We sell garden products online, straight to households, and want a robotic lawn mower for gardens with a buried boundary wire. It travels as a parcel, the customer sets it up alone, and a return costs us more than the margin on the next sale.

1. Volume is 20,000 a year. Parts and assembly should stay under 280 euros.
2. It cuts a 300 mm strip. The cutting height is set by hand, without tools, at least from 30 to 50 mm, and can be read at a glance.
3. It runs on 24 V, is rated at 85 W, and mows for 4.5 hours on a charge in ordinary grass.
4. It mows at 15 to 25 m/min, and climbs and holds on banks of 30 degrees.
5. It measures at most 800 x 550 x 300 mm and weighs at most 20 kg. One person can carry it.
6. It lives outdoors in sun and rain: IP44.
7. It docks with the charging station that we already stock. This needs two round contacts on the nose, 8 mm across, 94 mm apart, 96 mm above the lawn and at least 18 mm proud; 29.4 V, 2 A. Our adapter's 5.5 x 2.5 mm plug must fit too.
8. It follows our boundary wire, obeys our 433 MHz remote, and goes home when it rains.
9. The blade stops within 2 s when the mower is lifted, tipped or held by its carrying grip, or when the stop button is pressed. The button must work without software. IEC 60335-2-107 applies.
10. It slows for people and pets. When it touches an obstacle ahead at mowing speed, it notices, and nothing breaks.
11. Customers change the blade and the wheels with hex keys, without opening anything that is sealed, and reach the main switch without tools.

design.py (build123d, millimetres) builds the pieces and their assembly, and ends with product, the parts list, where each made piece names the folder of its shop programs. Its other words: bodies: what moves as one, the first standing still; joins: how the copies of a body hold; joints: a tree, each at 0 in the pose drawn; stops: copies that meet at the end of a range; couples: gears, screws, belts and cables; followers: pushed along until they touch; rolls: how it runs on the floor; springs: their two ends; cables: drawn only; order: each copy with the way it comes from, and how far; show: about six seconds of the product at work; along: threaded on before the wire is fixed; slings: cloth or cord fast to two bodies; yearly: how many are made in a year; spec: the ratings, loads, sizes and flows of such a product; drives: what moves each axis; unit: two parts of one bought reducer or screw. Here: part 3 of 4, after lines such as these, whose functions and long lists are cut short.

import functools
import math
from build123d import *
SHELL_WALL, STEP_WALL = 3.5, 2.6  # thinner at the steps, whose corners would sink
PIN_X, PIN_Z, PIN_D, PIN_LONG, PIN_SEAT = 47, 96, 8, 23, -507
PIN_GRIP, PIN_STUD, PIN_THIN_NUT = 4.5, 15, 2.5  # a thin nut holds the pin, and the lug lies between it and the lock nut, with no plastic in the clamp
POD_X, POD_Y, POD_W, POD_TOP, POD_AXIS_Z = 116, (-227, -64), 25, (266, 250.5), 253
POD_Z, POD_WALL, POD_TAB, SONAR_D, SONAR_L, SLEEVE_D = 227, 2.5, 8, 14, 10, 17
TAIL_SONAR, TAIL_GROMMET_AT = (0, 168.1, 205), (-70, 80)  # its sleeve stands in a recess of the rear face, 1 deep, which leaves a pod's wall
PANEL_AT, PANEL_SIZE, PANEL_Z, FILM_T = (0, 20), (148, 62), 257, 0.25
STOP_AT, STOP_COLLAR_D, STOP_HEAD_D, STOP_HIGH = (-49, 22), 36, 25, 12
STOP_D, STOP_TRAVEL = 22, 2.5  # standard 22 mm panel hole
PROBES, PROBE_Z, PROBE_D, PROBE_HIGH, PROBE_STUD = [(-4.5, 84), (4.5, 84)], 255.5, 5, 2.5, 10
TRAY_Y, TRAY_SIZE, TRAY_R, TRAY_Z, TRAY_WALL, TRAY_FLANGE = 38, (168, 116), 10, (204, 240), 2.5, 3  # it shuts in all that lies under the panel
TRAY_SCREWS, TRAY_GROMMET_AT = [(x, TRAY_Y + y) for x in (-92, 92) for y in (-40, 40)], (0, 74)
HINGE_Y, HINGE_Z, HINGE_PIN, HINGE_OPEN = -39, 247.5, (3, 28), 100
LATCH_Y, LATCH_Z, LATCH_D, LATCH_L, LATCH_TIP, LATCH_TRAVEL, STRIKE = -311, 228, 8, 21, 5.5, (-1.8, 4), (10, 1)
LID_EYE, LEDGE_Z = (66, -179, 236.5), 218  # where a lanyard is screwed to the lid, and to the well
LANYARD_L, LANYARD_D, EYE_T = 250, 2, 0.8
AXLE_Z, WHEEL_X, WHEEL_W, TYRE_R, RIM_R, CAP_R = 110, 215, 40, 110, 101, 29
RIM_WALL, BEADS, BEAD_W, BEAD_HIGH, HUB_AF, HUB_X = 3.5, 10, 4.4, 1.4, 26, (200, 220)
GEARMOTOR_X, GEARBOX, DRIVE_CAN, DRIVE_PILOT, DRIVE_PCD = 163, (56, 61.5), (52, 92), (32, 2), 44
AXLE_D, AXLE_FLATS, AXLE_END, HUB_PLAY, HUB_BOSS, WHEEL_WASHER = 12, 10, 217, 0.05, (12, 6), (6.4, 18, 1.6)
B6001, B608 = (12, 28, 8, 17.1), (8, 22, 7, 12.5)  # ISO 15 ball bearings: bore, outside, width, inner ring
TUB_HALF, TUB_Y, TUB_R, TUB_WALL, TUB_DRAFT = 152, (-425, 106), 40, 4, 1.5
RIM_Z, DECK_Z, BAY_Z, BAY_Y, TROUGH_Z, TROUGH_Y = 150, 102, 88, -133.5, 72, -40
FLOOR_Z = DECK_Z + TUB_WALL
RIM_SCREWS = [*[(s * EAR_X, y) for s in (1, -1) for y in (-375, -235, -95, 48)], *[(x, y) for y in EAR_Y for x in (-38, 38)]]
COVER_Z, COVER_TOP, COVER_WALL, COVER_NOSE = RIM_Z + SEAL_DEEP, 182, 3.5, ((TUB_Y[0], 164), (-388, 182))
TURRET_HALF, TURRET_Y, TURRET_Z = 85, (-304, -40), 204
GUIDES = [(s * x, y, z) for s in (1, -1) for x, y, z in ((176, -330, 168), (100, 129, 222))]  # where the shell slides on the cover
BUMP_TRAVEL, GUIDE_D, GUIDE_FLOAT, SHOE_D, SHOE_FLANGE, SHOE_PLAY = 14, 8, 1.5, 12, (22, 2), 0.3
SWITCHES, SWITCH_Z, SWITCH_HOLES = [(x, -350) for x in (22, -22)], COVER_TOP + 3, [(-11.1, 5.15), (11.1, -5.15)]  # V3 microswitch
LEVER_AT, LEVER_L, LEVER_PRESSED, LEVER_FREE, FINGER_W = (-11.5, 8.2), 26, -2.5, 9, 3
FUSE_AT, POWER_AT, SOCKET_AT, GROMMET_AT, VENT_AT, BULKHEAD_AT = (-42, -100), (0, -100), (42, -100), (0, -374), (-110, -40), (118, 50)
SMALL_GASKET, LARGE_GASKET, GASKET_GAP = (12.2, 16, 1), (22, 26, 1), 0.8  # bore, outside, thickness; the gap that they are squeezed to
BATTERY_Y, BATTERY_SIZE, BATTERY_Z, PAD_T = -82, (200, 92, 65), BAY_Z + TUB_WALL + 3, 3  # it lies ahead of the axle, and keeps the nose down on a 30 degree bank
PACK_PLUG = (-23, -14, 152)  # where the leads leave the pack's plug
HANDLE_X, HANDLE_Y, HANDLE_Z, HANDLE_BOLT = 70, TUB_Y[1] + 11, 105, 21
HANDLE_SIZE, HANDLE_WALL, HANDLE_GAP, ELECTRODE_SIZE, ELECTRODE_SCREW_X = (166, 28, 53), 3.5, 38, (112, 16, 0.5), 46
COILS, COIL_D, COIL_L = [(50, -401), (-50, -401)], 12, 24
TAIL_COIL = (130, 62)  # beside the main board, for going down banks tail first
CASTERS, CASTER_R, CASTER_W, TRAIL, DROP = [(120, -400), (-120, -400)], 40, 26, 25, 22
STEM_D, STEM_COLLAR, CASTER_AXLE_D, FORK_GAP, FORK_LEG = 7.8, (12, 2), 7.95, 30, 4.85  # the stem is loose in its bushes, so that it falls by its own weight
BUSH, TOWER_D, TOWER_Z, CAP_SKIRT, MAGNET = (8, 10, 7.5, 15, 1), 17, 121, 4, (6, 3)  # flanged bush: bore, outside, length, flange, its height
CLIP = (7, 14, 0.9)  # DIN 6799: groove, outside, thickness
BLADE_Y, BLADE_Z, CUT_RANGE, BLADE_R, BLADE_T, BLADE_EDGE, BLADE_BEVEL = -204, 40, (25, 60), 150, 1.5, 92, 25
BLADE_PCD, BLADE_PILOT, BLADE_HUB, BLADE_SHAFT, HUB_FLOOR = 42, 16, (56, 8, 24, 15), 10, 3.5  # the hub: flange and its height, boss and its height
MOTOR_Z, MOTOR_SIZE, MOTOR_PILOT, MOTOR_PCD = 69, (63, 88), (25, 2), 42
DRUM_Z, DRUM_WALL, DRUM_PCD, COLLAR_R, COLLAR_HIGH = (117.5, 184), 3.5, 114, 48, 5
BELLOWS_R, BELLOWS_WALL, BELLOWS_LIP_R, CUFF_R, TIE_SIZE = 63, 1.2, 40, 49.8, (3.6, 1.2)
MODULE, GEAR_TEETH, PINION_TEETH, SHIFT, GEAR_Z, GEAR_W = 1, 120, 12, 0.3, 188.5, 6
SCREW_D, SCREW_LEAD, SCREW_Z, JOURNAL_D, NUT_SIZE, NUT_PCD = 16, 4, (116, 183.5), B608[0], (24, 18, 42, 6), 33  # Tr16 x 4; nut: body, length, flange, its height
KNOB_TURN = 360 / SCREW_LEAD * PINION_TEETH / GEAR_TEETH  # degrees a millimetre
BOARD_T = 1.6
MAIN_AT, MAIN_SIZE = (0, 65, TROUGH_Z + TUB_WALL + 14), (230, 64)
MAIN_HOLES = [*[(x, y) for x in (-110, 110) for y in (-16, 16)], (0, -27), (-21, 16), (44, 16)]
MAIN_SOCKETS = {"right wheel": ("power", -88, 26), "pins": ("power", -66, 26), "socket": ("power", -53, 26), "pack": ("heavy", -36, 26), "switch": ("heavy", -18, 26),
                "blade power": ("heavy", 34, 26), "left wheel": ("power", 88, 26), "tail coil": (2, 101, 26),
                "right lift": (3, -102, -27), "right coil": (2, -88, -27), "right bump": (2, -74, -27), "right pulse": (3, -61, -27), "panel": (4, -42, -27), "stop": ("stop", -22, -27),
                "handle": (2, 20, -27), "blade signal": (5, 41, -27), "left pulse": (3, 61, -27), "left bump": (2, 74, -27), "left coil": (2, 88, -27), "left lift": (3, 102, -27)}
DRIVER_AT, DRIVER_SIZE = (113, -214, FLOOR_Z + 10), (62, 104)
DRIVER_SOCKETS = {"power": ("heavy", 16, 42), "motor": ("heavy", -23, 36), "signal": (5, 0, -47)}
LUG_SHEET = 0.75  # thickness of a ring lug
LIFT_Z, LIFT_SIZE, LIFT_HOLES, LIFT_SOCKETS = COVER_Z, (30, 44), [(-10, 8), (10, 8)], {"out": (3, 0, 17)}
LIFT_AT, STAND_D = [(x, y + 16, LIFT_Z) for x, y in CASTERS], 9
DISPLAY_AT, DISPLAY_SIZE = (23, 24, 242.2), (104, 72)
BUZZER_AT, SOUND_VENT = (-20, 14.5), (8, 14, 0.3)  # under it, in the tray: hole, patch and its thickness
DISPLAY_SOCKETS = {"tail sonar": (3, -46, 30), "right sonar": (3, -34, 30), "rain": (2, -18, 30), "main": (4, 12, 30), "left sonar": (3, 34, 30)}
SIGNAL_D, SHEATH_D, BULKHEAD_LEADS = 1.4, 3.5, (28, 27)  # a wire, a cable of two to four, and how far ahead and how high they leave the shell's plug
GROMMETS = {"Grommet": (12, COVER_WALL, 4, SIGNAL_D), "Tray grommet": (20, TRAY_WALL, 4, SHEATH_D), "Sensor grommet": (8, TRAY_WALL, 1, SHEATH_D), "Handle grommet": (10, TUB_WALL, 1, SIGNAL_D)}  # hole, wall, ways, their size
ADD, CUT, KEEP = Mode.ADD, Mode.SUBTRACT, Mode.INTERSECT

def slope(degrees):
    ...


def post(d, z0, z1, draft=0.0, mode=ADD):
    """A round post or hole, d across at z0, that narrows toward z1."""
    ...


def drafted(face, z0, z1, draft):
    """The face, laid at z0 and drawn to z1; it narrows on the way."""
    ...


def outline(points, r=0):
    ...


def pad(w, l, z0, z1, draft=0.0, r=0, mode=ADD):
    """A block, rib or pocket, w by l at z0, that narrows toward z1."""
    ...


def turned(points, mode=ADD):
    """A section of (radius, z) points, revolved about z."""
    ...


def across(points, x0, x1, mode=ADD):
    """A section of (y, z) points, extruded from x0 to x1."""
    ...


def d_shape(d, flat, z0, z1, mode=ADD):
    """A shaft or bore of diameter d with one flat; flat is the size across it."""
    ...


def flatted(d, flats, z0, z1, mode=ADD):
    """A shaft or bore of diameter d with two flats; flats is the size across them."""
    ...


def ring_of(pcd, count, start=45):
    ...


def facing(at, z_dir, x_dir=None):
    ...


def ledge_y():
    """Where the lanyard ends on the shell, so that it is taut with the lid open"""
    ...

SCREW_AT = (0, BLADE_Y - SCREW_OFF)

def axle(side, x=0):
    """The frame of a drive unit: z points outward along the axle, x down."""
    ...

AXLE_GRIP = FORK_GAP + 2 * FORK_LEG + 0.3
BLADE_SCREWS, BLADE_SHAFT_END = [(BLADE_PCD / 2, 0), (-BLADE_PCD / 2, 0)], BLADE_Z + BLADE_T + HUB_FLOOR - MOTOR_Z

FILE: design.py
def make_set_screw(d, long):
    with BuildPart() as screw:
        turned([(0, -long), (0.38 * d, -long), (d / 2, 0.12 * d - long), (d / 2, 0), (0, 0)])
        add(drafted(outline(ring_of(d * 0.58, 6)), 0, -d / 2, 0), mode=CUT)
    return screw.part


def make_nut(d, af, high):
    with BuildPart() as nut:
        add(drafted(outline(ring_of(af * 1.155, 6, 30)), 0, high, 0))
        post(d, 0, high, mode=CUT)
    return nut.part


def make_lock_nut(d, af, high, total):
    with BuildPart() as nut:
        add(make_nut(d, af, high))
        turned([(d / 2, high), (0.47 * af, high), (0.4 * af, total), (d / 2, total)])
    return nut.part


def make_lanyard():
    """As it lies with the lid shut: from the lid's eye rearward, round, and forward to the ledge."""
    _, y, z = LID_EYE
    eyes = [Vector(0, y, z - EYE_T / 2), Vector(0, ledge_y(), LEDGE_Z + EYE_T / 2)]
    ends = [Vector(0, 0, eye.Z) for eye in eyes]
    r = (ends[0] - ends[1]).length / 2
    back = Vector(0, (LANYARD_L - math.pi * r + eyes[0].Y + eyes[1].Y) / 2, 0)
    starts = [eye + Vector(0, 6, 0) for eye in eyes]
    path = Wire([Edge.make_line(starts[0], ends[0] + back), Edge.make_three_point_arc(ends[0] + back, (ends[0] + ends[1]) / 2 + back + Vector(0, r, 0), ends[1] + back), Edge.make_line(ends[1] + back, starts[1])])
    with BuildPart() as lanyard:
        add(Solid.sweep(Face(Wire.make_circle(LANYARD_D / 2, Plane(starts[0], z_dir=(0, 1, 0)))), path))
        for eye in eyes:
            with Locations(eye):
                post(6.4, -EYE_T / 2, EYE_T / 2)
                across([(2, -EYE_T / 2), (6, -EYE_T / 2), (6, EYE_T / 2), (2, EYE_T / 2)], -1, 1)
                with Locations(facing((0, 0, 0), (0, 1, 0))):
                    post(LANYARD_D + 1, 5, 13)
                post(3.2, -1, 1, mode=CUT)
    return lanyard.part


def make_bellows_tie():
    wide, thick = TIE_SIZE
    with BuildPart() as tie:
        add(make_ring(2 * CUFF_R - 0.4, 2 * (CUFF_R - 0.2 + thick), wide))
        with Locations((0, CUFF_R + 2.6)):
            pad(6, 4.6, -0.2, wide + 0.2)
    return tie.part


def make_ring(bore, outside, high):
    """A washer, a bearing's ring or a coil spring."""
    with BuildPart() as ring:
        turned([(bore / 2, 0), (outside / 2, 0), (outside / 2, high), (bore / 2, high)])
    return ring.part


def make_pin(d, long, chamfer_by=0.3):
    with BuildPart() as pin:
        post(d, 0, long)
        chamfer(pin.edges().filter_by(GeomType.CIRCLE), chamfer_by)
    return pin.part


def make_o_ring(bore, cord):
    with BuildPart() as ring:
        Torus((bore + cord) / 2, cord / 2)
    return ring.part


def make_e_clip():
    groove, outside, thick = CLIP
    with BuildPart() as clip:
        post(outside, 0, thick)
        post(groove, 0, thick, mode=CUT)
        add(drafted(outline([(0, -0.42 * groove), (outside, -0.53 * groove), (outside, 0.53 * groove), (0, 0.42 * groove)]), 0, thick, 0), mode=CUT)
    return clip.part


def make_shaft_seal(d, outside):
    r, h, w = d / 2, (outside - d) / 2, 7
    case = [(0.93, 0), (1.02, 0.1), (1.02, 0.9), (0.93, 1), (0.76, 1), (0.72, 0.95), (0.72, 0.28)]
    lip = [(0.3, 0.28), (0.25, 0.42), (0.36, 0.66), (0.36, 0.88), (0.23, 0.95), (0, 0.72), (0.205, 0.28), (0, 0.08), (0.22, 0)]
    with BuildPart() as seal:
        turned([*[(r + a * h, b * w) for a, b in case], *[(r + a * w, b * w) for a, b in lip]])
    return seal.part


def make_gearmotor():
    (d, gears), (can, long) = GEARBOX, DRIVE_CAN
    end = -gears - long
    with BuildPart() as motor:
        turned([(0, end - 2), (8, end - 2), (8, end), (can / 2 - 1.5, end), (can / 2, end + 1.5), (can / 2, -gears), (d / 2, -gears), (d / 2, -11.5), (d / 2 - 0.4, -11.25), (d / 2, -11), (d / 2, 0),
                (DRIVE_PILOT[0] / 2, 0), (DRIVE_PILOT[0] / 2, DRIVE_PILOT[1]), (AXLE_D / 2 + 0.05, DRIVE_PILOT[1]), (AXLE_D / 2 + 0.05, -10), (0, -10)])
        with Locations(*ring_of(DRIVE_PCD, 4)):
            post(5, 0, -10, mode=CUT)
        with Locations((-17, 6), (-17, -6)):
            pad(4.8, 0.6, end + 1, end - 6)  # terminals
    return motor.part


def make_gearmotor_shaft():
    flats, end = HUB_X[0] - GEARMOTOR_X - 1, AXLE_END - GEARMOTOR_X
    with BuildPart() as shaft:
        post(AXLE_D - 0.02, -10, flats)  # the bearings slide on, with retaining compound, so that no press force passes through the gearbox
        flatted(AXLE_D - 0.02, AXLE_FLATS - 0.02, flats, end)
        post(6, end, end - 16, mode=CUT)
    return shaft.part


def make_blade_motor():
    (d, long), (pilot, high) = MOTOR_SIZE, MOTOR_PILOT
    with BuildPart() as motor:
        turned([(BLADE_SHAFT / 2 + 0.05, -high), (pilot / 2, -high), (pilot / 2, 0), (d / 2, 0), (d / 2, 10), (d / 2 - 0.4, 10.3), (d / 2, 10.6), (d / 2, long - 2), (d / 2 - 2, long), (0, long), (0, 10), (BLADE_SHAFT / 2 + 0.05, 10)])
        with Locations(*ring_of(MOTOR_PCD, 4)):
            post(5, 0, 9, mode=CUT)
        with PolarLocations(d / 2, 6):
            for z in (14, long - 18):
                pad(5, 14, z, z + 6, mode=CUT)  # slots of its fan
    return motor.part


def make_blade_motor_shaft():
    seat = BLADE_Z + BLADE_T + (BLADE_HUB[1] + BLADE_HUB[3]) / 2 - MOTOR_Z
    with BuildPart() as shaft:
        post(BLADE_SHAFT - 0.02, 10, BLADE_SHAFT_END)
        chamfer(shaft.edges().sort_by(Axis.Z)[0], 0.5)
        with Locations((BLADE_SHAFT / 2, 0)):
            pad(2, BLADE_SHAFT, seat - 2.5, seat + 2.5, mode=CUT)  # the set screw's flat
        post(5, BLADE_SHAFT_END, BLADE_SHAFT_END + 14, mode=CUT)
    return shaft.part


def make_height_screw():
    low, top = SCREW_Z
    with BuildPart() as screw:
        turned([(0, FLOOR_Z + 2), (JOURNAL_D / 2 - 0.5, FLOOR_Z + 2), (JOURNAL_D / 2, FLOOR_Z + 2.5), (JOURNAL_D / 2, low), (B608[3] / 2 - 0.4, low), (B608[3] / 2 - 0.4, low + 1), (SCREW_D / 2, low + 3), (SCREW_D / 2, top - 1), (SCREW_D / 2 - 1, top),
                (JOURNAL_D / 2, top), (JOURNAL_D / 2, GEAR_Z - 0.3), (0, GEAR_Z - 0.3)])
        d_shape(6, 5, GEAR_Z - 0.3, GEAR_Z + GEAR_W + 0.7)
    return screw.part


def make_height_nut():
    body, long, flange, high = NUT_SIZE
    with BuildPart() as nut:
        post(flange, 0, high)
        post(body, 0, high - long)
        post(SCREW_D + 0.1, high, high - long, mode=CUT)
        with Locations(*ring_of(NUT_PCD, 4)):
            post(4, 0, high, mode=CUT)
    return nut.part


def make_battery():
    with BuildPart() as pack:
        pad(*BATTERY_SIZE[:2], 0, BATTERY_SIZE[2], r=4)
        fillet(pack.edges().group_by(Axis.Z)[-1], 2)
        with Locations((PACK_PLUG[0], (PACK_PLUG[1] - BATTERY_Y + BATTERY_SIZE[1] / 2) / 2)):
            pad(16, PACK_PLUG[1] - BATTERY_Y - BATTERY_SIZE[1] / 2, PACK_PLUG[2] - BATTERY_Z - 4, PACK_PLUG[2] - BATTERY_Z + 4)  # XT60, mated
    return pack.part


def make_sonar():
    with BuildPart() as sonar:
        turned([(0, 1), (SONAR_D / 2 - 0.6, 1), (SONAR_D / 2, 0.4), (SONAR_D / 2, 1 - SONAR_L), (4, 1 - SONAR_L), (4, -SONAR_L - 8), (0, -SONAR_L - 8)])
    return sonar.part


def make_coil():
    r = COIL_D / 2
    with BuildPart() as coil:
        turned([(0, 0), (r, 0), (r, 3), (r - 0.7, 3), (r - 0.7, COIL_L - 3), (r, COIL_L - 3), (r, COIL_L), (0, COIL_L)])
    return coil.part


def make_stop_body():
    with BuildPart() as body:
        turned([(0, -30), (10, -30), (10, -12), (STOP_D / 2, -12), (STOP_D / 2, GASKET_GAP), (STOP_COLLAR_D / 2, GASKET_GAP), (STOP_COLLAR_D / 2, 1.8), (STOP_COLLAR_D / 2 - 4, 3), (7.1, 3), (7.1, -8), (0, -8)])
        with Locations((5, 0), (-5, 0)):
            pad(0.6, 4.8, -29, -36)
    return body.part


def make_stop_head():
    with BuildPart() as head:
        post(STOP_HEAD_D, 3 + STOP_TRAVEL, STOP_HIGH)
        fillet(head.edges().sort_by(Axis.Z)[-1], 2.5)
        post(14, 3 + STOP_TRAVEL, STOP_TRAVEL - 8)
    return head.part


def make_switch_body():
    with BuildPart() as body:
        pad(27.8, 15.9, 0, 10.3, r=1)
        with Locations((6, 8)):
            pad(20, 1.8, 2.5, 7.8, mode=CUT)  # room for the lever's overtravel
        with Locations(LEVER_AT):
            pad(3, 2, 0, 2.4)
            pad(3, 2, 7.9, 10.3)
            post(1.6, 1, 9.3, mode=CUT)
        with Locations(*SWITCH_HOLES):
            post(3.1, 0, 10.3, mode=CUT)
        with Locations((0, -9.5)):
            pad(14, 4, 1.5, 8.8, r=1)  # its leads are potted in
    return body.part


def make_switch_lever():
    """As the shell holds it down: 13.3 from the lower screw hole, where any V3 switch has changed over by 14."""
    with BuildPart() as lever:
        with Locations(Location(LEVER_AT, LEVER_PRESSED)):
            post(1.4, 1.1, 9.2)
            with Locations((LEVER_L / 2, 0.65)):
                pad(LEVER_L, 0.5, 2.95, 7.35)
    return lever.part


def make_latch_barrel():
    with BuildPart() as barrel:
        turned([(0, -LATCH_L), (LATCH_D / 2 - 0.5, -LATCH_L), (LATCH_D / 2, 0.5 - LATCH_L), (LATCH_D / 2, 0), (LATCH_D / 2 + 1.2, 0), (LATCH_D / 2 + 1.2, 0.6), (2.8, 0.6), (2.8, LATCH_TRAVEL[0] - 10), (0, LATCH_TRAVEL[0] - 10)])
    return barrel.part


def make_latch_plunger():
    with BuildPart() as plunger:
        post(5.5, -10, LATCH_TIP)
    return plunger.part


def make_sound_vent():
    with BuildPart() as patch:
        post(SOUND_VENT[1], 0, SOUND_VENT[2])
    return patch.part


def make_latch_strike():
    with BuildPart() as strike:
        post(STRIKE[0], 0, STRIKE[1])
    return strike.part


def make_bush():
    """Its flange stands on z = 0."""
    bore, outside, long, flange, high = BUSH
    with BuildPart() as bush:
        turned([(bore / 2, high), (flange / 2, high), (flange / 2, 0), (outside / 2, 0), (outside / 2, high - long + 0.4), (outside / 2 - 0.3, high - long), (bore / 2, high - long)])
    return bush.part


def panel_unit(flange, high, neck, deep, tags):
    """A round unit that stands on a gasket in a panel at z = 0, with two tags below."""
    with BuildPart() as unit:
        post(flange, GASKET_GAP, high)
        chamfer(unit.edges().sort_by(Axis.Z)[-1], 0.6)
        post(neck, GASKET_GAP, -deep)
        with Locations((0, tags), (0, -tags)):
            pad(2.8, 0.5, 1 - deep, -deep - 5)
    return unit.part


def make_fuse_holder():
    with BuildPart() as holder:
        add(panel_unit(SMALL_GASKET[1], 3, 12, 26, 3))
        post(12, 3, 11, 2)
        pad(13, 1.4, 9.5, 11, mode=CUT)
    return holder.part


def make_power_switch():
    with BuildPart() as switch:
        add(panel_unit(LARGE_GASKET[1], 3, 20, 16, 4))
        across([(-6, 3), (6, 3), (6, 7), (0, 4.8), (-6, 4)], -5.5, 5.5)
        with Locations((9.9, 0), (-9.9, 0)):
            pad(1.6, 4, -COVER_WALL, -COVER_WALL - 3)  # snap lugs
    return switch.part


def make_vent():
    with BuildPart() as vent:
        post(SMALL_GASKET[1], GASKET_GAP, 7)
        chamfer(vent.edges().sort_by(Axis.Z)[-1], 1.5)
        post(12, GASKET_GAP, -10)
        post(7, -10, 3, mode=CUT)
    return vent.part


def make_charge_socket():
    with BuildPart() as socket:
        add(panel_unit(SMALL_GASKET[1], 3, 12, 14, 3))
        turned([(1.25, 3), (3.15, 3), (3.15, -7), (1.25, -7)], mode=CUT)
    return socket.part


def make_socket_cap():
    with BuildPart() as cap:
        turned([(0, 5.5), (6, 5.5), (7, 4.5), (7, 3), (3.5, 3), (3.5, -0.5), (3, -1), (1.5, -1), (1.5, 3.3), (0, 3.3)])
        with Locations((0, 9)):
            pad(5, 8, 4, 5, r=1)  # tab
    return cap.part


def make_bulkhead_socket():
    with BuildPart() as socket:
        post(LARGE_GASKET[1], GASKET_GAP, 3.5)
        post(20, -14, 13)
        post(15, 13, 4, mode=CUT)
    return socket.part


def make_bulkhead_plug():
    """Angled, with its coupling ring; the leads leave it toward -y."""
    with BuildPart() as plug:
        turned([(0, 4), (7.4, 4), (7.4, 13), (10, 13), (10, 5), (12, 5), (12, 18), (9, 19), (9, 34), (7, 36), (0, 36)])
        with Locations(facing((0, 0, BULKHEAD_LEADS[1]), (0, -1, 0))):
            post(15, 0, BULKHEAD_LEADS[0], 2)
    return plug.part


def grommet_ways(name):
    hole, _, ways, _ = GROMMETS[name]
    return ring_of(0.45 * hole, ways) if ways > 1 else [(0, 0)]


def make_grommet(name):
    """Its flange stands on z = 0. It is slit to each way, and closes round leads that have their plugs"""
    hole, wall, _, d = GROMMETS[name]
    r = hole / 2
    with BuildPart() as grommet:
        turned([(0, 2), (r + 2, 2), (r + 2.5, 1), (r + 2.5, 0), (1.11 * r, 0), (1.11 * r, -wall), (min(1.2 * r, r + 1.4), -wall), (r - 0.2, -wall - 2), (0, -wall - 2)])
        with Locations(*grommet_ways(name)):
            post(d, 2, -wall - 2, mode=CUT)
    return grommet.part


def make_ring_terminal(hole, outside):
    with BuildPart() as terminal:
        post(outside, 0, LUG_SHEET)
        with Locations((4, 0)):
            pad(8, 2.8, 0, LUG_SHEET)
        with Locations(facing((7, 0, 2.15), (1, 0, 0))):
            post(4.3, 0, 10)
        post(hole, 0, LUG_SHEET, mode=CUT)
    return terminal.part


def socket_size(kind):
    return {"power": (7.9, 8.5, 16), "heavy": (10.2, 5.2, 18), "stop": (5.9, 4.5, 8)}.get(kind) or (2.5 * kind + 2.4, 5.8, 10)


def make_socket(kind):
    """JST VH (power), XT30 (heavy), JST PH (stop) or JST XH (so many ways) board socket, with its keyed plug in it."""
    w, l, high = socket_size(kind)
    with BuildPart() as socket:
        pad(w, l, 0, 0.7 * high)
        pad(w - 1.6, l - 1.6, 0, high)
        with Locations((0, l / 2)):
            pad(2.4, 1.4, 0.3 * high, 0.9 * high)
    return socket.part


def make_module(long, high):
    """A small board that stands on its pin header."""
    with BuildPart() as module:
        pad(2.6, 10.2, 0, 3)
        pad(1.2, long, 2.5, high)
        with Locations((1.2, 0)):
            pad(1.6, long / 2, high / 2 - 1, high - 3)
    return module.part


# ---- Places. The mower's left side is +x, and takes the first copy of each pair.
SIDES, UP, DOWN, FORE, AFT = (1, -1), (0, 0, 1), (0, 0, -1), (0, -1, 0), (0, 1, 0)
CUTTER, HANDLE = Location((0, BLADE_Y, 0)), facing((0, HANDLE_Y, HANDLE_Z), AFT)
PIN_BACK, PROBE_UNDER = PIN_SEAT + PIN_GRIP + 0.06, PANEL_Z - SHELL_WALL - 1
PIN_LUG, ELECTRODE_FACE = PIN_BACK + PIN_THIN_NUT, HANDLE_GAP + 2 - ELECTRODE_SIZE[2]
HANDLE_WAY = facing((HANDLE_X, TUB_Y[1] - (RIM_Z - HANDLE_Z) * slope(TUB_DRAFT), HANDLE_Z), (0, 1, -slope(TUB_DRAFT)))
FORK_HALF, SET_SCREW_Z = FORK_GAP / 2 + FORK_LEG, BLADE_Z + BLADE_T + (BLADE_HUB[1] + BLADE_HUB[3]) / 2


def above(spots, z, at=(0, 0)):
    return [Location((at[0] + x, at[1] + y, z)) for x, y, *_ in spots]


def below(spots, z, at=(0, 0)):
    return [facing((at[0] + x, at[1] + y, z), DOWN) for x, y, *_ in spots]


def on_axle(x, spots=((0, 0),)):
    return [axle(s, x) * Location(spot) for s in SIDES for spot in spots]


def caster_axles(along_by):
    return [facing((x + FORK_HALF - along_by, y + TRAIL, CASTER_R), (-1, 0, 0)) for x, y in CASTERS]


BOARDS = {"Main board-1": (MAIN_AT, MAIN_SOCKETS, 1), "Blade board-1": (DRIVER_AT, DRIVER_SOCKETS, 1), "Lift board-1": (LIFT_AT[0], LIFT_SOCKETS, 1),
          "Lift board-2": (LIFT_AT[1], LIFT_SOCKETS, 1), "Display board-1": (DISPLAY_AT, DISPLAY_SOCKETS, -1)}  # place, sockets, and the side that these stand on
SOCKET_NAMES = {"power": "Power socket", "heavy": "Heavy socket", "stop": "Stop socket", 2: "Two-way socket", 3: "Three-way socket", 4: "Four-way socket", 5: "Five-way socket"}


def sockets(kind):
    """Board and place of each socket of that kind."""
    return [(board, facing((x + u, y + v, z + BOARD_T * (way > 0)), (0, 0, way))) for board, ((x, y, z), table, way) in BOARDS.items() for k, u, v in table.values() if k == kind]


def sockets_on(board):
    return [f"{name}-{n}" for kind, name in SOCKET_NAMES.items() for n, (b, _) in enumerate(sockets(kind), 1) if b == board]


def plug(board, name, aside=0):
    """Where a lead leaves that plug."""
    (x, y, z), table, way = BOARDS[board]
    kind, u, v = table[name]
    return (x + u + aside, y + v, z + BOARD_T * (way > 0) + way * socket_size(kind)[2])


def copies(name, *numbers):
    return [f"{name}-{n}" for n in numbers]


def count(name, last, first=1):
    return copies(name, *range(first, last + 1))


def nth(n, *names):
    return [f"{name}-{n}" for name in names]


# ---- Pieces
DARK, BLACK = "#4a4e50 plastic", "black plastic"


def made(name, material, finish, **more):
    return {name: {"folder": name.lower().replace(" ", "_"), "material": material, "finish": finish, **more}}


def bought(name, what, material=None, finish=None, grams=None, **more):
    return {name: {"bought": what, **{k: v for k, v in (("material", material), ("finish", finish), ("grams", grams)) if v}, **more}}


def stainless(name, standard):
    return bought(name, standard, "stainless steel 304", "stainless steel")

def thread(male, d, pitch, z0, z1, spots=((0, 0),)):
    return [{"male": male, "d": d, "pitch": pitch, "from": [x, y, z0], "to": [x, y, z1]} for x, y in spots]


GEARMOTOR = "planetary gear motor 56 mm, 24 V, 30 rpm, 10 N m, 2.2 A, long shaft with two flats, with leads, Hall pulse sensor and thermal switch"
BLADE_MOTOR = "brushed DC motor 63 mm, 24 V 65 W, 3.3 A, 4000 rpm, 10 mm shaft with an M5 end, with internal fan and thermal switch"
STOP, BUMP_SWITCH = "emergency stop button 22 mm, low head, latching, 1 NC 24 V 3 A, IP65", "sealed lever microswitch V3 with potted leads, IP67, lever 26 mm, 5 A"
FUSE, SOCKET = "sealed panel fuse holder M12, 16 A, with slow fuse 5 x 20, 15 A", "sealed DC barrel socket with rubber cap, panel 5.5 x 2.5, M12, 5 A"
VENT, LOCKED, LEAD_SCREW = "breather vent M12 with PTFE membrane and nut, IP67", "with locking patch", "lead screw Tr16 x 4 with flanged nut"
LATCH, BULKHEAD = "magnetic push latch 8 x 21, 4 mm travel, holds 6 N, with strike", "sealed 8-way bulkhead connector M20 with angled plug, IP67, 5 A a pin"
SHAFT_END = AXLE_END - GEARMOTOR_X
PIECES = [
    made("Shell", "ASA", DARK), made("Lid", "ASA", DARK), made("Hinge block", "acetal (POM)", BLACK), made("Sensor holder", "ASA", DARK), made("Sensor sleeve", "rubber EPDM", "black rubber"),
    made("Left fender", "ASA", DARK), made("Right fender", "ASA", DARK), made("Guide shoe", "acetal (POM)", BLACK), made("Panel tray", "ABS", "#2e3032 plastic"),
    made("Tray seal", "foam", "black foam"),  # closed-cell EPDM sponge
    made("Panel film", "PET", "white plastic"), made("Display window", "PC", "#8d9092 plastic"),
    made("Charging pin", "brass C260", "nickel", threads=thread(True, 5, 0.8, -PIN_STUD, -1)), made("Rain probe", "stainless steel 304", "stainless steel", threads=thread(True, 3, 0.5, -PROBE_STUD, -1)),
    made("Chassis tub", "PA6-GF30", BLACK), made("Inner cover", "ABS", "#2e3032 plastic"), made("Stem cap", "rubber EPDM", "black rubber"),
    made("Rim seal", "foam", "black foam"),  # closed-cell EPDM sponge
    made("Handle", "PA6-GF30", BLACK), made("Handle electrode", "stainless steel 304", "stainless steel"), made("Battery strap", "galvanised steel DX51D", "zinc steel"), made("Battery pad", "foam", "black foam"),
    made("Bearing housing", "PA6-GF30", BLACK), made("Drive hub", "sintered stainless steel", "steel"), made("Rim", "PA6-GF30", "#dcdcde plastic"), made("Tyre", "rubber NR", "black rubber"), made("Hub cap", "PA6-GF30", DARK),
    made("Caster fork", "PA6-GF30", BLACK), made("Caster stem", "stainless steel 304", "stainless steel"), bought("Caster axle", "hex socket shoulder screw, shoulder 8 x 40, thread M6 x 11", "stainless steel 304", "stainless steel", 23, threads=thread(True, 6, 1, AXLE_GRIP + 2, AXLE_GRIP + 11)), made("Caster wheel", "PA6", "#3a3c3e plastic"),
    made("Motor cup", "PA6-GF30", BLACK), made("Guide drum", "PA6-GF30", "#3a3c3e plastic"), made("Height gear", "acetal (POM)", "white plastic"), made("Pinion", "PA6", "#e4dcc4 plastic"),
    made("Marked disc", "ABS", "#dcdcde plastic"), made("Height knob", "ABS", DARK), made("Bellows", "rubber EPDM", "black rubber"), made("Blade shield", "PP-GF30", BLACK),
    made("Blade hub", "aluminium 6061-T6", "aluminium"), made("Blade", "stainless steel 420", "stainless steel"),
    *[made(name, "FR4", "green") for name in ("Main board", "Blade board", "Lift board", "Display board")],
    bought("Gearmotor", GEARMOTOR, "steel and zinc", "grey zinc steel", 1700, threads=thread(False, 5, 0.8, 0, -10, ring_of(DRIVE_PCD, 4))),
    bought("Gearmotor shaft", GEARMOTOR, "steel C45", "steel", 58, threads=thread(False, 6, 1, SHAFT_END, SHAFT_END - 16)),
    bought("Blade motor", BLADE_MOTOR, "zinc steel", "black paint", 1200, threads=thread(False, 5, 0.8, 0, 9, ring_of(MOTOR_PCD, 4))),
    bought("Blade motor shaft", BLADE_MOTOR, "stainless steel 420", "steel", 19, threads=thread(False, 5, 0.8, BLADE_SHAFT_END, BLADE_SHAFT_END + 14)),
    bought("Guide rod", "hardened and ground linear shaft 10 h6 x 77.5", "hardened shaft steel", "steel", 48), bought("Linear bush", "sealed linear ball bush LM10UU, 10 x 19 x 29", "bearing steel 100Cr6", "steel", 30),
    bought("Caster bush", "flanged plain bush 8 x 10 x 7.5, self-lubricating plastic", "pom", "grey plastic", 0.45),
    bought("Latch barrel", LATCH, "pom", BLACK, 1), bought("Latch plunger", LATCH, "pom", "grey plastic", 0.9), bought("Latch strike", LATCH, "zinc steel", "zinc steel", 0.6),
    bought("Height screw", LEAD_SCREW, "stainless steel 304", "stainless steel", 100), bought("Height nut", LEAD_SCREW, "brass", "brass", 82, threads=thread(False, 4, 0.7, 0, NUT_SIZE[3], ring_of(NUT_PCD, 4))),
    bought("Battery", "lithium battery pack 24 V 10 Ah with protection board, thermistor and XT60 plug", "lithium cells", "#2458a8 plastic", 2300),
    *[bought(f"{name} bearing {ring} ring", f"sealed ball bearing {size}-2RS", "bearing steel 100Cr6", "steel", grams)
      for name, size, masses in (("Axle", 6001, (16, 6)), ("Screw", 608, (9, 3))) for ring, grams in zip(("outer", "inner"), masses)],
    bought("Axle seal", "rotary shaft seal 12 x 28 x 7, type AS, nbr", "rubber", "black rubber", 7), bought("Blade seal", "rotary shaft seal 10 x 22 x 7, type AS, nbr", "rubber", "black rubber", 5),
    bought("Housing O-ring", "ORING 61x1.5"), bought("Knob O-ring", "ORING 19x2.4"), stainless("Stem clip", "DIN6799 7"), stainless("Caster nut", "ISO7040 M6"), bought("Lift magnet", "MAGNET 6x3"),
    stainless("Hinge pin", "grooved pin ISO 8742 3 x 28, grooves in its middle third"), bought("Bonded seal", "bonded seal M5, 5.7 x 9 x 1, nitrile", "stainless steel 304", "stainless steel", 0.3),
    bought("Lanyard", "braided polyester cord 2 x 250 with two crimped eyelets, 400 N", "polyester cord", "black fabric", 2), bought("Bellows tie", "cable tie 3.6 x 370, nylon, 180 N", "pa6", BLACK, 1.6, flexible=True),
    bought("Vent", VENT, "pa6", BLACK, 2, threads=thread(True, 12, 1, -10, 0)), bought("Vent nut", VENT, "pa6", BLACK, 1, threads=thread(False, 12, 1, 0, 4)),
    bought("Sound vent", "self-adhesive acoustic vent 14 mm, water-repellent mesh, IP54", "fabric", "black fabric", 0.05),
    bought("Bush washer", "large washer ISO7093 M3, 9 x 0.8", "stainless steel 304", "stainless steel", 0.35),
    bought("Axle spacer", "spacer ring 24.6 x 27.8 x 7", "aluminium", "aluminium", 2.5), bought("Probe seal", "bonded seal M3, 3.05 x 6.35 x 1, nitrile", "stainless steel 304", "stainless steel", 0.1),
    made("Bumper spring", "stainless steel 304", "stainless steel"),
    bought("Bump switch", BUMP_SWITCH, "pbt", BLACK, 6.1), bought("Bump switch lever", BUMP_SWITCH, "stainless steel 304", "stainless steel", 0.6),
    bought("Stop button", STOP, "pa6", DARK, 16, threads=thread(True, STOP_D, 1, -12, -0.5)), bought("Stop button head", STOP, "pa6", "#9a9c9e plastic", 5),
    bought("Stop button nut", STOP, "pa6", BLACK, 2, threads=thread(False, STOP_D, 1, 0, 4)),
    bought("Fuse holder", FUSE, "pbt", BLACK, 7, threads=thread(True, 12, 1, -12, 0)), bought("Fuse holder nut", FUSE, "pa6", BLACK, 1, threads=thread(False, 12, 1, 0, 4)),
    bought("Charge socket", SOCKET, "pa6, glass-filled", BLACK, 2.6, threads=thread(True, 12, 1, -14, 0)), bought("Charge socket nut", SOCKET, "brass, nickel-plated", "nickel", 2, threads=thread(False, 12, 1, 0, 4)),
    bought("Small gasket", "flat sealing washer 12.2 x 16 x 1, EPDM", "rubber EPDM", "black rubber", 0.1), bought("Large gasket", "flat sealing washer 22 x 26 x 1, EPDM", "rubber EPDM", "black rubber", 0.2),
    bought("Socket cap", SOCKET, "rubber", "black rubber", 0.6), bought("Power switch", "sealed round rocker switch, hole 20, on-off, 24 V DC 16 A", "pa6", "red plastic", 6),
    *[bought(name, f"slit sealing grommet, {ways} x {d} mm, for a {hole} mm hole", "rubber", "black rubber", hole / 8) for name, (hole, _, ways, d) in GROMMETS.items()],
    bought("Bulkhead socket", BULKHEAD, "pa6", BLACK, 10, threads=thread(True, 20, 1.5, -14, 0) + thread(True, 20, 1.5, 4, 13)), bought("Bulkhead nut", BULKHEAD, "pa6", BLACK, 2, threads=thread(False, 20, 1.5, 0, 5)),
    bought("Bulkhead plug", BULKHEAD, "pa6", BLACK, 16, threads=thread(False, 20, 1.5, 5, 13)),
    bought("Ultrasonic sensor", "sealed ultrasonic sensor 14 mm, 40 kHz, 5 V, with driver", "aluminium", "#3a3e40 paint", 6), bought("Wire coil", "ferrite pick-up coil 12 x 24, 100 mH", "ferrite and copper", "copper", 12),
    bought("Remote receiver", "433 MHz receiver module, 5 V", "FR4", "#1c4f9c plastic", 4), bought("Tilt sensor", "three-axis tilt sensor module, 5 V", "FR4", "#1c4f9c plastic", 2),
    bought("Power socket", "JST VH 2-way board socket with keyed plug, 10 A", "pa6", "white plastic", 1.5), bought("Heavy socket", "XT30 2-way board socket with keyed plug, 15 A", "pa6", "yellow plastic", 2),
    bought("Stop socket", "JST PH 2-way board socket with keyed plug, 2 A", "pa6", "white plastic", 0.3),  # a series of its own: it carries 24 V, and no sensor's lead fits it
    *[bought(SOCKET_NAMES[n], f"JST XH {n}-way board socket with keyed plug, 3 A", "pa6", "white plastic", 0.2 * n) for n in (2, 3, 4, 5)],
    bought("Pin terminal", "insulated ring lug for an M5 stud, 1 mm2", "copper, tinned", "tin", 0.6), bought("Probe terminal", "insulated ring lug for an M3 stud, 0.5 mm2", "copper, tinned", "tin", 0.5),
    bought("Electrode terminal", "insulated ring lug for an M3 stud, 0.5 mm2", "copper, tinned", "tin", 0.5), stainless("Pin thin nut", "ISO4035 M5"),
    stainless("Pin nut", "ISO7040 M5"), stainless("Probe nut", "ISO10511 M3"), bought("Shell washer", "large washer ISO7093 M4, 12 x 1", "stainless steel 304", "stainless steel", 0.8),
    *[stainless(f"{name} screw", "TAPPING 4.2x16") for name in ("Cover", "Housing", "Handle", "Shell", "Fender")], *[stainless(f"{name} screw", "TAPPING 4.2x13") for name in ("Drum", "Strap", "Knob")],
    *[stainless(f"{name} screw", "TAPPING 2.9x9.5") for name in ("Board", "Display", "Electrode", "Holder", "Hinge", "Lid", "Ledge", "Tray", "Bush")], stainless("Switch screw", "TAPPING 2.9x19"), stainless("Shield screw", "TAPPING 3.5x13"),
    stainless("Gearmotor screw", f"ISO4762 M5x12 {LOCKED}"), stainless("Blade motor screw", f"ISO4762 M5x12 {LOCKED}"), stainless("Nut screw", f"ISO4762 M4x10 {LOCKED}"),
    bought("Wheel screw", f"ISO7380 M6x20 {LOCKED}", "stainless steel 304", "blackened steel"), stainless("Blade screw", f"ISO7380 M5x10 {LOCKED}"), stainless("Hub set screw", f"ISO4026 M4x8 {LOCKED}"),
    stainless("Hub screw", f"ISO7380 M5x16 {LOCKED}"), bought("Wheel washer", "large washer ISO7093 M6, 18 x 1.6", "stainless steel 304", "blackened steel", 2.8)]

# ---- What moves as one
BODIES = {"chassis": ["Chassis tub-1"],
          "shell": [*nth(1, "Shell", "Panel film", "Display window", "Display board", "Stop button", "Stop button nut", "Panel tray", "Tray seal", "Tray grommet", "Sensor grommet", "Sound vent", "Latch barrel"), "Large gasket-3", "Sensor sleeve-3", "Ultrasonic sensor-3",
                    *[c for name in ("Hinge block", "Hinge pin", "Sensor holder", "Sensor sleeve", "Ultrasonic sensor", "Charging pin", "Pin thin nut", "Pin terminal", "Pin nut", "Rain probe", "Probe seal", "Probe terminal", "Probe nut",
                                     "Lanyard", "Ledge screw") for c in count(name, 2)],
                    *[c for name in ("Shell screw", "Shell washer", "Display screw", "Holder screw", "Hinge screw", "Tray screw") for c in count(name, 4)], *count("Guide shoe", 8), *sockets_on("Display board-1")],
          "lid": ["Lid-1", "Latch strike-1", *count("Lid screw", 2)], "latch": ["Latch plunger-1"], "stop head": ["Stop button head-1"],
          "cutter": [*nth(1, "Motor cup", "Blade motor", "Blade seal", "Height nut", "Blade shield"), *count("Linear bush", 2), *count("Blade motor screw", 4), *count("Bonded seal", 12, 9),
                     *count("Bush washer", 2), *count("Bush screw", 2), *count("Nut screw", 4), *count("Shield screw", 4)],
          "blade": [*nth(1, "Blade motor shaft", "Blade hub", "Hub screw", "Hub set screw", "Blade"), *count("Blade screw", len(BLADE_SCREWS))],
          "knob": nth(1, "Height gear", "Marked disc", "Height knob", "Knob screw"), "height screw": nth(1, "Height screw", "Pinion", "Screw bearing inner ring")}
LIFT = [CUT_RANGE[0] - BLADE_Z, CUT_RANGE[1] - BLADE_Z]
LID_PRESS = round(math.degrees(LATCH_TRAVEL[0] / (HINGE_Y - LATCH_Y)), 2)  # a push at the dimple lets the latch go
JOINTS = [{"name": "height knob", "type": "hinge", "on": "chassis", "moves": "knob", "at": [0, BLADE_Y, GEAR_Z], "axis": UP, "range": [v * KNOB_TURN for v in LIFT]},
          {"name": "height screw", "type": "hinge", "on": "chassis", "moves": "height screw", "at": [*SCREW_AT, SCREW_Z[0]], "axis": UP},
          {"name": "cutting height", "type": "slide", "on": "chassis", "moves": "cutter", "at": [0, BLADE_Y, DRUM_Z[0]], "axis": UP, "range": LIFT, "holds_by": ["Height nut-1", "Height screw-1"]},
          {"name": "blade", "type": "hinge", "on": "cutter", "moves": "blade", "at": [0, BLADE_Y, MOTOR_Z], "axis": UP},
          {"name": "bump", "type": "slide", "on": "chassis", "moves": "shell", "at": list(GUIDES[0]), "axis": AFT, "range": [0, BUMP_TRAVEL]},
          {"name": "lid", "type": "hinge", "on": "shell", "moves": "lid", "at": [0, HINGE_Y, HINGE_Z], "axis": [-1, 0, 0], "range": [LID_PRESS, HINGE_OPEN], "holds_by": ["Latch strike-1", "Latch plunger-1"]},
          {"name": "latch", "type": "slide", "on": "shell", "moves": "latch", "at": [0, LATCH_Y, LATCH_Z], "axis": UP, "range": list(LATCH_TRAVEL)},
          {"name": "stop", "type": "slide", "on": "shell", "moves": "stop head", "at": [*STOP_AT, PANEL_Z], "axis": DOWN, "range": [0, STOP_TRAVEL], "holds_by": ["Stop button head-1", "Stop button-1"]}]
STOPS = [{"joint": "cutting height", "at": LIFT[0], "between": ["Motor cup-1", "Chassis tub-1"]}, {"joint": "cutting height", "at": LIFT[1], "between": ["Motor cup-1", "Guide drum-1"]},
         *[{"joint": "bump", "at": at, "between": ["Guide shoe-5", "Inner cover-1"]} for at in (0, BUMP_TRAVEL)], {"joint": "lid", "at": LID_PRESS, "between": ["Lid-1", "Shell-1"]},
         {"joint": "stop", "at": STOP_TRAVEL, "between": ["Stop button head-1", "Stop button-1"]}]
JOINS = [["Panel film-1", "Shell-1", "glue"], ["Display window-1", "Shell-1", "glue"], ["Blade seal-1", "Motor cup-1", "press"], ["Pinion-1", "Height screw-1", "press"],
         ["Screw bearing outer ring-1", "Chassis tub-1", "press"], ["Screw bearing inner ring-1", "Height screw-1", "glue"], ["Latch barrel-1", "Shell-1", "glue"], ["Latch strike-1", "Lid-1", "glue"],
         ["Power switch-1", "Inner cover-1", "snap"], ["Socket cap-1", "Charge socket-1", "press"], ["Grommet-1", "Inner cover-1", "press"], ["Tray grommet-1", "Panel tray-1", "press"], ["Sensor grommet-1", "Panel tray-1", "press"],
         ["Sensor sleeve-3", "Shell-1", "press"], ["Ultrasonic sensor-3", "Sensor sleeve-3", "press"], ["Wire coil-3", "Chassis tub-1", "glue"], ["Handle grommet-1", "Chassis tub-1", "press"],
         ["Tray seal-1", "Panel tray-1", "glue"], ["Sound vent-1", "Panel tray-1", "glue"], ["Bellows tie-1", "Bellows-1", "clamp"], ["Bellows-1", "Chassis tub-1", "clamp"],
         ["Battery pad-1", "Battery strap-1", "glue"], ["Remote receiver-1", "Main board-1", "solder"], ["Tilt sensor-1", "Main board-1", "solder"],
         *[[socket, board, "solder"] for board in BOARDS for socket in sockets_on(board)]]
for n, side, (x, y), (u, v) in zip((1, 2), ("left", "right"), CASTERS, SWITCHES):
    pair = (2 * n - 1, 2 * n)
    BODIES |= {f"{side} wheel": [*nth(n, "Gearmotor shaft", "Drive hub", "Rim", "Tyre", "Hub cap", "Wheel washer", "Wheel screw"), *copies("Axle bearing inner ring", *pair)],
               f"{side} caster": nth(n, "Caster stem", "Caster fork", "Caster axle", "Caster nut", "Stem clip", "Lift magnet"),
               f"{side} caster wheel": nth(n, "Caster wheel"), f"{side} bump lever": nth(n, "Bump switch lever")}
    JOINTS += [{"name": f"{side} wheel", "type": "hinge", "on": "chassis", "moves": f"{side} wheel", "at": [math.copysign(WHEEL_X, x), 0, AXLE_Z], "axis": [1, 0, 0]},
               # The lawn steers the stem and pushes it up; lifted, it drops
               {"name": f"{side} swivel", "type": "turn-slide", "on": "chassis", "moves": f"{side} caster", "at": [x, y, DECK_Z], "axis": DOWN, "range": [0, DROP], "lifted": True, "holds_by": "load"},
               {"name": f"{side} caster wheel", "type": "hinge", "on": f"{side} caster", "moves": f"{side} caster wheel", "at": [x, y + TRAIL, CASTER_R], "axis": [1, 0, 0]},
               {"name": f"{side} bump lever", "type": "hinge", "on": "chassis", "moves": f"{side} bump lever", "at": [u + LEVER_AT[0], v + LEVER_AT[1], SWITCH_Z], "axis": UP, "range": [0, LEVER_FREE - LEVER_PRESSED]}]
    STOPS += [{"joint": f"{side} swivel.slide", "at": 0, "between": [f"Caster stem-{n}", f"Caster bush-{pair[0]}"]}, {"joint": f"{side} swivel.slide", "at": DROP, "between": [f"Stem clip-{n}", f"Caster bush-{pair[1]}"]}]
    # The tyre is stretched over the rim's beads, and the rubber sleeve and cap are pushed on by hand
    # The lift magnet is glued with its north pole up: the Hall switch above it answers to that pole only
    JOINS += [[*nth(n, a, b), how] for a, b, how in (("Axle seal", "Bearing housing", "press"), ("Tyre", "Rim", "press"), ("Caster stem", "Caster fork", "press"), ("Caster nut", "Caster fork", "press"), ("Lift magnet", "Caster stem", "glue"),
                                                     ("Hinge pin", "Hinge block", "press"), ("Sensor sleeve", "Sensor holder", "press"), ("Ultrasonic sensor", "Sensor sleeve", "press"))]
    JOINS += [[f"Lanyard-{n}", f"{screw} screw-{n}", "linked"] for screw in ("Lid", "Ledge")]  # each eyelet is clamped under a screw's head
    JOINS += [[f"Wire coil-{n}", "Chassis tub-1", "glue"], [f"Stem cap-{n}", "Chassis tub-1", "press"], [f"Linear bush-{n}", "Motor cup-1", "press"]]
    for k in pair:
        JOINS += [[f"Axle bearing outer ring-{k}", f"Bearing housing-{n}", "press"], [f"Axle bearing inner ring-{k}", f"Gearmotor shaft-{n}", "glue"], [f"Caster bush-{k}", "Chassis tub-1", "press"]]


# ---- Order of assembly
def put(names, way=None, travel=30):
    return {"put": [names] if isinstance(names, str) else names, **({"from": list(way), "travel": travel} if way else {})}


def group(name, steps, way, travel):
    """What is built aside, and then put in as one."""
    return [{"group": name, "steps": steps}, put(f"@{name}", way, travel)]


def bearing(name, *numbers):
    return [f"{name} bearing {ring} ring-{n}" for n in numbers for ring in ("outer", "inner")]


def board_group(board, way, travel, *more):
    return group(board.lower(), [put(board), put([*sockets_on(board), *more], (0, 0, BOARDS[board][2]), 10)], way, travel)


ORDER = [put("Chassis tub-1"), put(copies("Caster bush", 1, 3), DOWN, 12), put(copies("Caster bush", 2, 4), UP, 45), put(bearing("Screw", 1), UP, 50), put("Handle grommet-1", AFT, 20)]
for n, s in enumerate(SIDES, 1):
    out, inward, four = (s, 0, 0), (-s, 0, 0), range(4 * n - 3, 4 * n + 1)
    ORDER += group(f"caster {n}", [put(f"Caster fork-{n}"), put(f"Caster stem-{n}", UP, 20), put(f"Caster nut-{n}", (-1, 0, 0), 15), put(f"Caster wheel-{n}", DOWN, 60), put(f"Caster axle-{n}", (1, 0, 0), 60)], DOWN, 60)
    ORDER += [put(f"Stem clip-{n}", (-1, 0, 0), 12), put(f"Lift magnet-{n}", UP, 10), put(f"Stem cap-{n}", UP, 40), *board_group(f"Lift board-{n}", UP, 20)]
    housing = group(f"housing {n}", [put(f"Bearing housing-{n}"), put(bearing("Axle", 2 * n - 1), out, 35), put(f"Axle spacer-{n}", out), put(bearing("Axle", 2 * n), out, 20), put(f"Housing O-ring-{n}", inward, 10)], out, 70)
    ORDER += group(f"drive {n}", [put(nth(n, "Gearmotor", "Gearmotor shaft")), *housing, put(f"Axle seal-{n}", out, 40), put(copies("Bonded seal", *four), out, 40), put(copies("Gearmotor screw", *four), out)], out, 170)
    ORDER += [put(copies("Housing screw", *four), out)]
ORDER += group("cup", [put("Motor cup-1"), put("Blade seal-1", DOWN, 10), put(count("Linear bush", 2), UP, 32), put(count("Bush washer", 2), UP, 5), put(count("Bush screw", 2), UP, 12),
                       put(nth(1, "Blade motor", "Blade motor shaft"), UP, 120), put(count("Bonded seal", 12, 9), DOWN, 20), put(count("Blade motor screw", 4), DOWN, 20),
                       put(nth(1, "Height nut", "Height screw"), UP, 60), put(count("Nut screw", 4), DOWN, 15)], UP, 120)
ORDER += [put(count("Guide rod", 2), UP, 60), put("Guide drum-1", UP, 85), put(count("Drum screw", 4), UP, 20), put("Pinion-1", UP, 10), put("Height gear-1", UP, 15), put(count("Wire coil", 3), UP, 80),
          *board_group("Main board-1", UP, 90, "Remote receiver-1", "Tilt sensor-1"), *board_group("Blade board-1", UP, 50), put(count("Board screw", len(MAIN_HOLES) + 8), UP, 15),
          put("Battery-1", UP, 70), *group("strap", [put("Battery strap-1"), put("Battery pad-1", DOWN, 90)], UP, 90), put(count("Strap screw", 2), UP, 20),
          *group("handle", [put("Handle-1"), put("Handle electrode-1", FORE), put("Electrode terminal-1", FORE), put(count("Electrode screw", 2), FORE)], AFT, 20), put(count("Handle screw", 4), AFT), put("Rim seal-1", UP, 70)]
ORDER += group("cover", [put("Inner cover-1"), put([*count("Small gasket", 3), *count("Large gasket", 2)], UP, 45),
                         put(nth(1, "Fuse holder", "Charge socket", "Power switch", "Grommet", "Vent", "Bulkhead socket"), UP, 55), put("Socket cap-1", UP, 10),
                         put(nth(1, "Fuse holder nut", "Charge socket nut", "Vent nut", "Bulkhead nut"), DOWN, 50),
                         put([*count("Bump switch", 2), *count("Bump switch lever", 2)], UP, 15), put(count("Switch screw", 4), UP), put(count("Bumper spring", 2), UP, 20)], UP, 70)
ORDER += [put(count("Cover screw", len(RIM_SCREWS)), UP, 20), put("Knob O-ring-1", UP, 15), put("Marked disc-1", UP, 15), put("Height knob-1", UP, 15), put("Knob screw-1", UP),
          put(nth(1, "Left fender", "Right fender"), UP, 20), put(count("Fender screw", 4), UP, 20), put(count("Guide shoe", 4), UP, 10), put("Bulkhead plug-1", UP, 15)]
pods = [step for n in (1, 2) for step in group(f"pod {n}", [put(f"Sensor holder-{n}"), put(f"Sensor sleeve-{n}", FORE, 15), put(f"Ultrasonic sensor-{n}", FORE, 25)], DOWN, 45)]
ORDER += group("shell", [put("Shell-1"), put("Sensor sleeve-3", AFT, 15), put("Ultrasonic sensor-3", AFT, 25), *pods, put(count("Holder screw", 4), DOWN, 15), put(count("Hinge block", 2), DOWN, 25), put(count("Hinge screw", 4), DOWN, 15),
                         put(nth(1, "Latch barrel", "Latch plunger"), UP, 35), put(count("Lanyard", 2), UP, 55), put(count("Ledge screw", 2), UP, 55),
                         *group("lid", [put("Lid-1"), put("Latch strike-1", DOWN, 10)], UP, 40),
                         *[{"put": [f"Lid screw-{n}"], "path": [[0, 0, -11], [-s * 20, 0, 0], [0, 0, -25]]} for n, s in enumerate(SIDES, 1)],
                         *[{"put": [f"Hinge pin-{n}"], "path": [[-s * 26, 0, 0], [0, 8, 0], [0, 0, 20]]} for n, s in enumerate(SIDES, 1)],
                         put("Display window-1", UP, 5), put("Panel film-1", UP, 5), put("Large gasket-3", UP, 5),
                         put(nth(1, "Stop button", "Stop button head"), UP, 45), put("Stop button nut-1", DOWN, 40), *board_group("Display board-1", DOWN, 30), put(count("Display screw", 4), DOWN, 15),
                         put(count("Probe seal", 2), UP, 5), put(count("Rain probe", 2), UP, 15), put(count("Probe terminal", 2), DOWN, 15), put(count("Probe nut", 2), DOWN, 15),
                         *group("tray", [put("Panel tray-1"), put(nth(1, "Tray seal", "Sound vent"), UP, 40), put(nth(1, "Tray grommet", "Sensor grommet"), DOWN, 15)], DOWN, 40), put(count("Tray screw", 4), DOWN, 15),
                         put(count("Charging pin", 2), FORE, 25), put(count("Pin thin nut", 2), AFT, 12), put(count("Pin terminal", 2), AFT, 12), put(count("Pin nut", 2), AFT, 12)], UP, 190)
ORDER += [put(count("Guide shoe", 8, 5), DOWN, 75), put(count("Shell washer", 4), DOWN, 75), put(count("Shell screw", 4), DOWN, 90),
          put("Blade hub-1", DOWN, 20), put("Hub screw-1", DOWN, 20), put("Hub set screw-1", (1, 0, 0), 12), put("Bellows-1", DOWN, 70), {"put": ["Bellows tie-1"], "in_place": "tied"},
          put("Blade shield-1", DOWN, 40), put(count("Shield screw", 4), DOWN, 20), put("Blade-1", DOWN, 15), put(count("Blade screw", len(BLADE_SCREWS)), DOWN, 15)]
for n, s in enumerate(SIDES, 1):
    out = (s, 0, 0)
    ORDER += [put(f"Drive hub-{n}", out, 40), *group(f"wheel {n}", [put(f"Rim-{n}"), put(f"Tyre-{n}", out, 45)], out, 50), put(f"Hub cap-{n}", out, 15), put(f"Wheel washer-{n}", out, 15), put(f"Wheel screw-{n}", out)]


# ---- Harness
def lead(d, colour, *points):
    """A cable through (x, y, z) on the chassis, or (body, x, y, z)."""
    return {"d": d, "finish": f"{colour} rubber", "through": [[p[0], list(p[1:])] if len(p) > 3 else ["chassis", list(p)] for p in points]}


def on(body, *points):
    return [(body, *p) for p in points]


def into(board, name, aside=0, rise=10):
    """The last straight of a lead, into its plug."""
    x, y, z = plug(board, name, aside)
    return [(x, y, z + rise * BOARDS[board][2]), (x, y, z)]


def main(name, aside=0):
    return into("Main board-1", name, aside)


def display(name):
    return on("shell", *into("Display board-1", name))


def down_the_grommet(way):
    u, v = grommet_ways("Grommet")[way]
    return [(GROMMET_AT[0] + u, GROMMET_AT[1] + v, COVER_TOP + z) for z in (9, 3, -6.5, -12)]


def into_the_tray(way):
    u, v = grommet_ways("Tray grommet")[way]
    return on("shell", *[(TRAY_GROMMET_AT[0] + u, TRAY_GROMMET_AT[1] + v, TRAY_Z[0] + z) for z in (-6, -2.5, 5, 8)])


def cores(colours, points):
    """Signal wires side by side."""
    return [lead(SIGNAL_D, colour, *[(*p[:-3], p[-3] + (k - (len(colours) - 1) / 2) * SIGNAL_D, *p[-2:]) for p in points]) for k, colour in enumerate(colours)]


def slack(side, z):
    """A service loop over the gearmotors, so that the cover can be stood beside the tub before its leads are unplugged."""
    return [(side * 20, -34, z + 4), (side * 70, -20, z), (side * 122, -8, z), (side * 132, 18, z), (side * 104, 34, z), (side * 70, 52, z - 4)]


def off_the_plug(u, z):
    """From the shell's plug into a loop on the cover, so that the shell can be stood beside the mower before it is unplugged."""
    (x, y), (ahead, high) = BULKHEAD_AT, BULKHEAD_LEADS
    return [(x + u, y - ahead, COVER_TOP + high + z), (x + u, y - ahead - 14, COVER_TOP + high + z), (x + 8 + u, -60, 191 + z), (x + 12 + u, -190, 189 + z), (x - 6, -216 - u, 189 + z), (x - 24 - u, -190, 189 + z)]


def under_the_plug(u, v, z):
    x, y = BULKHEAD_AT
    return [(x + u, y + v, COVER_TOP - 14), (x + u, y + v - 3, z + 7), (x + 6 + u, y - 26, z), (x + 4 + u, -16, z), (90, -26 - u, z), (30, -22 - u, z), (-2, 4 - u, z)]


def tag(at, deep, v):
    return [(at[0], at[1] + v, TURRET_Z - deep), (at[0], at[1] + v + 3, TURRET_Z - deep - 4)]


THREE, FIVE, PAIR = ("red", "white", "black"), ("yellow", "white", "green", "blue", "black"), (("red", -2), ("black", 2))
CABLES = [lead(2.6, "red", (PACK_PLUG[0] - 3.6, *PACK_PLUG[1:]), (-27, 0, 152), (-50, 24, 152), (-100, 22, 152), (-116, -4, 156), (-88, -30, 166), (-52, -74, 168), *tag(FUSE_AT, 31, 3)[::-1]),
          lead(2.6, "red", *tag(FUSE_AT, 31, -3), (-30, -90, 168), *slack(-1, 164), (-42, 76, 140), *main("pack", 2.5)),
          lead(2.6, "black", (PACK_PLUG[0] + 3.6, *PACK_PLUG[1:]), (-19, 2, 152), (-34, 70, 140), *main("pack", -2.5)),
          *[lead(2.6, "red", *tag(POWER_AT, 21, 4 * s), (2 * s - 6, -76, 174), *slack(-1, 170 + 2 * s), (2.5 * s - 24, 72, 146), *main("switch", 2.5 * s)) for s in SIDES],
          *[lead(2, colour, *tag(SOCKET_AT, 19, 1.5 * v), (v + 24, -72, 174), *slack(1, 170 + v), (v - 40, 72, 150), *main("socket", v)) for colour, v in PAIR],
          *[lead(2, colour, *under_the_plug(v + 2, 5, 149), (v - 58, 70, 140), *main("pins", v)) for colour, v in PAIR],
          *[lead(SHEATH_D, "grey", *under_the_plug(u, -4, 145), (x, 28, 138), *main(name)) for name, u, x in (("panel", -4, -36), ("stop", 4, -18))],
          *[lead(2.6, colour, *main("blade power", v)[::-1], (46 + v, 74, 140), (112 + v, 14, 156), (126 + v, -40, 156), (129 + v, -150, 158), *into("Blade board-1", "power", v)) for colour, v in PAIR],
          *[lead(2.6, colour, *on("cutter", (v, BLADE_Y + MOTOR_SIZE[0] / 2, 150), (v, BLADE_Y + 46, 150)), (14, v - 142, 152), (44, v - 140, 170), (80 - v, -158, 160), *into("Blade board-1", "motor", -v)) for colour, v in PAIR],
          *cores(FIVE, [*main("blade signal")[::-1], (50, 32, 140), (108, -2, 161), (114, -60, 161), (114, -238, 152), *into("Blade board-1", "signal")]),
          lead(SIGNAL_D, "green", (ELECTRODE_SCREW_X + 17, HANDLE_Y + ELECTRODE_FACE - 2.2, HANDLE_Z), (68, 152, HANDLE_Z), *[(HANDLE_X, y, HANDLE_Z) for y in (144, 130, 109, 96)], (64, 86, 114), (28, 48, 122), *main("handle")),
          lead(SHEATH_D, "grey", *off_the_plug(2, -2), (92, 10, 186), (56, 70, 186), (16, 71, 188), *into_the_tray(3), *on("shell", (16, 63, 216)), *display("main")),
          lead(SHEATH_D, "yellow", *off_the_plug(-2, -2), (96, 10, 186), (54, 62, 186), (8, 62, 188), *into_the_tray(2), *on("shell", (-14, 60, 218), (STOP_AT[0], STOP_AT[1] + 14, 213))),
          *[lead(SIGNAL_D, "yellow", *on("shell", (STOP_AT[0], STOP_AT[1] + 14, 213), (STOP_AT[0] + u, STOP_AT[1] + 3, 214), (STOP_AT[0] + u, STOP_AT[1], PANEL_Z - 35.5))) for u in (5, -5)],
          *cores(("blue", "white"), [(*TAIL_COIL, TROUGH_Z + TUB_WALL + COIL_L), (127, 68, 113), (114, 82, 121), *main("tail coil")]),
          lead(SHEATH_D, "black", *on("shell", (0, TAIL_SONAR[1] - SONAR_L - 8, TAIL_SONAR[2]), (-2, 138, 203), (-36, 112, 197), (-64, 96, 193), *[(*TAIL_GROMMET_AT, TRAY_Z[0] + z) for z in (-6, -2.5, 5, 8)],
                                      (-44, 63, 221), *into("Display board-1", "tail sonar", rise=8)))]
for n, s, side in zip((1, 2), SIDES, ("left", "right")):
    x, y = SWITCHES[n - 1]
    CABLES += [*[lead(2, colour, (s * 4, 3 * v, AXLE_Z + 19), (s * 4, 3 * v, 136), (s * 16, 2 * v + 12, 142), (s * 76 + v, 72, 136), *main(f"{side} wheel", v)) for colour, v in PAIR],
               *cores(THREE, [(s * 8, 16, AXLE_Z), (s * 4.5, 24, 113), (s * 10, 34, 120), (s * 48, 39, 122), *main(f"{side} pulse")]),
               *cores(THREE, [plug(f"Lift board-{n}", "out"), (s * 126, -367, 174), (s * 138, -364, 166), (s * 141, -335, 150), (s * 141, -60, 146), (s * 134, 14, 146), (s * 108, 35, 132), *main(f"{side} lift")]),
               *cores(("blue", "white"), [(*COILS[n - 1], FLOOR_Z + COIL_L), (s * 51, -396, 139), (s * 62, -370, 142), (s * 134, -290, 148), (s * 135, -60, 149), (s * 120, 12, 142), (s * 93, 35, 132), *main(f"{side} coil")]),
               *[lead(SIGNAL_D, "grey", (x + 3 * v, y - 11.5, SWITCH_Z + 5), (x + 3 * v - 3 * s, y - 18, SWITCH_Z + 7), (s * 8, GROMMET_AT[1] + 2 * v, 196), *down_the_grommet(way), (s * 20, 2 * v - 366, 162),
                      (s * 110 + v, -322, 158), (s * 138 + v, -270, 164), (s * 139 + v, -60, 163), (s * 112 + v, 8, 153), (s * 79 + v, 34, 134), *main(f"{side} bump", v)) for way, v in zip(((3, 0), (2, 1))[n - 1], (-1, 1))],
               lead(2, ("red", "black")[n - 1], *off_the_plug(2 * s, 2), (100, -120, 192), (112 - 2 * s, -102, 196), (120 - 2 * s, -130, 202),
                    *on("shell", (100 + s, -250, 208), (94 + s, -312, 204), (88 + s, -392, 190), (24 + 12 * s, -442, 168), (s * 18, -480, 130), (s * 20, -497, 100), (s * (PIN_X - 17), PIN_LUG + 2.2, PIN_Z))),
               lead(SHEATH_D, "black", *on("shell", (s * POD_X, POD_Y[0] + SONAR_L + 11, POD_AXIS_Z), (s * POD_X, -194, 250), (s * POD_X, -160, 226), (s * 108, -50, 216), (s * 100, 16, 198), (s * 62, 78, 191), (s * 16, 80, 190)),
                    *into_the_tray(n - 1), *on("shell", (DISPLAY_AT[0] / 2 + s * 19, 67, 217)), *display(f"{side} sonar")),
               lead(SIGNAL_D, "blue", *on("shell", (s * 21.5, PROBES[0][1], PROBE_UNDER - 2.2), (s * 29, 83, 245), (s * 22, 70, 222)), *on("shell", *into("Display board-1", "rain", s * 1.25)))]

product = {
    "name": "Robotic lawn mower",
    "yearly": 20000,
    "pieces": {name: entry for piece in PIECES for name, entry in piece.items()},
    "bodies": BODIES,
    "joins": JOINS,
    "joints": JOINTS,
    "stops": STOPS,
    "couples": [{"follows": "height screw", "drive": "height knob", "ratio": -GEAR_TEETH / PINION_TEETH, "between": ["Pinion-1", "Height gear-1"]},
                {"follows": "cutting height", "drive": "height screw", "ratio": -SCREW_LEAD / 360, "between": ["Height nut-1", "Height screw-1"], "unit": True}],
    "followers": [*[{"joint": f"{side} bump lever", "between": [f"Bump switch lever-{n}", "Shell-1"], "toward": 1} for n, side in ((1, "left"), (2, "right"))],
                  {"joint": "latch", "between": ["Latch plunger-1", "Latch strike-1"], "toward": 1}],
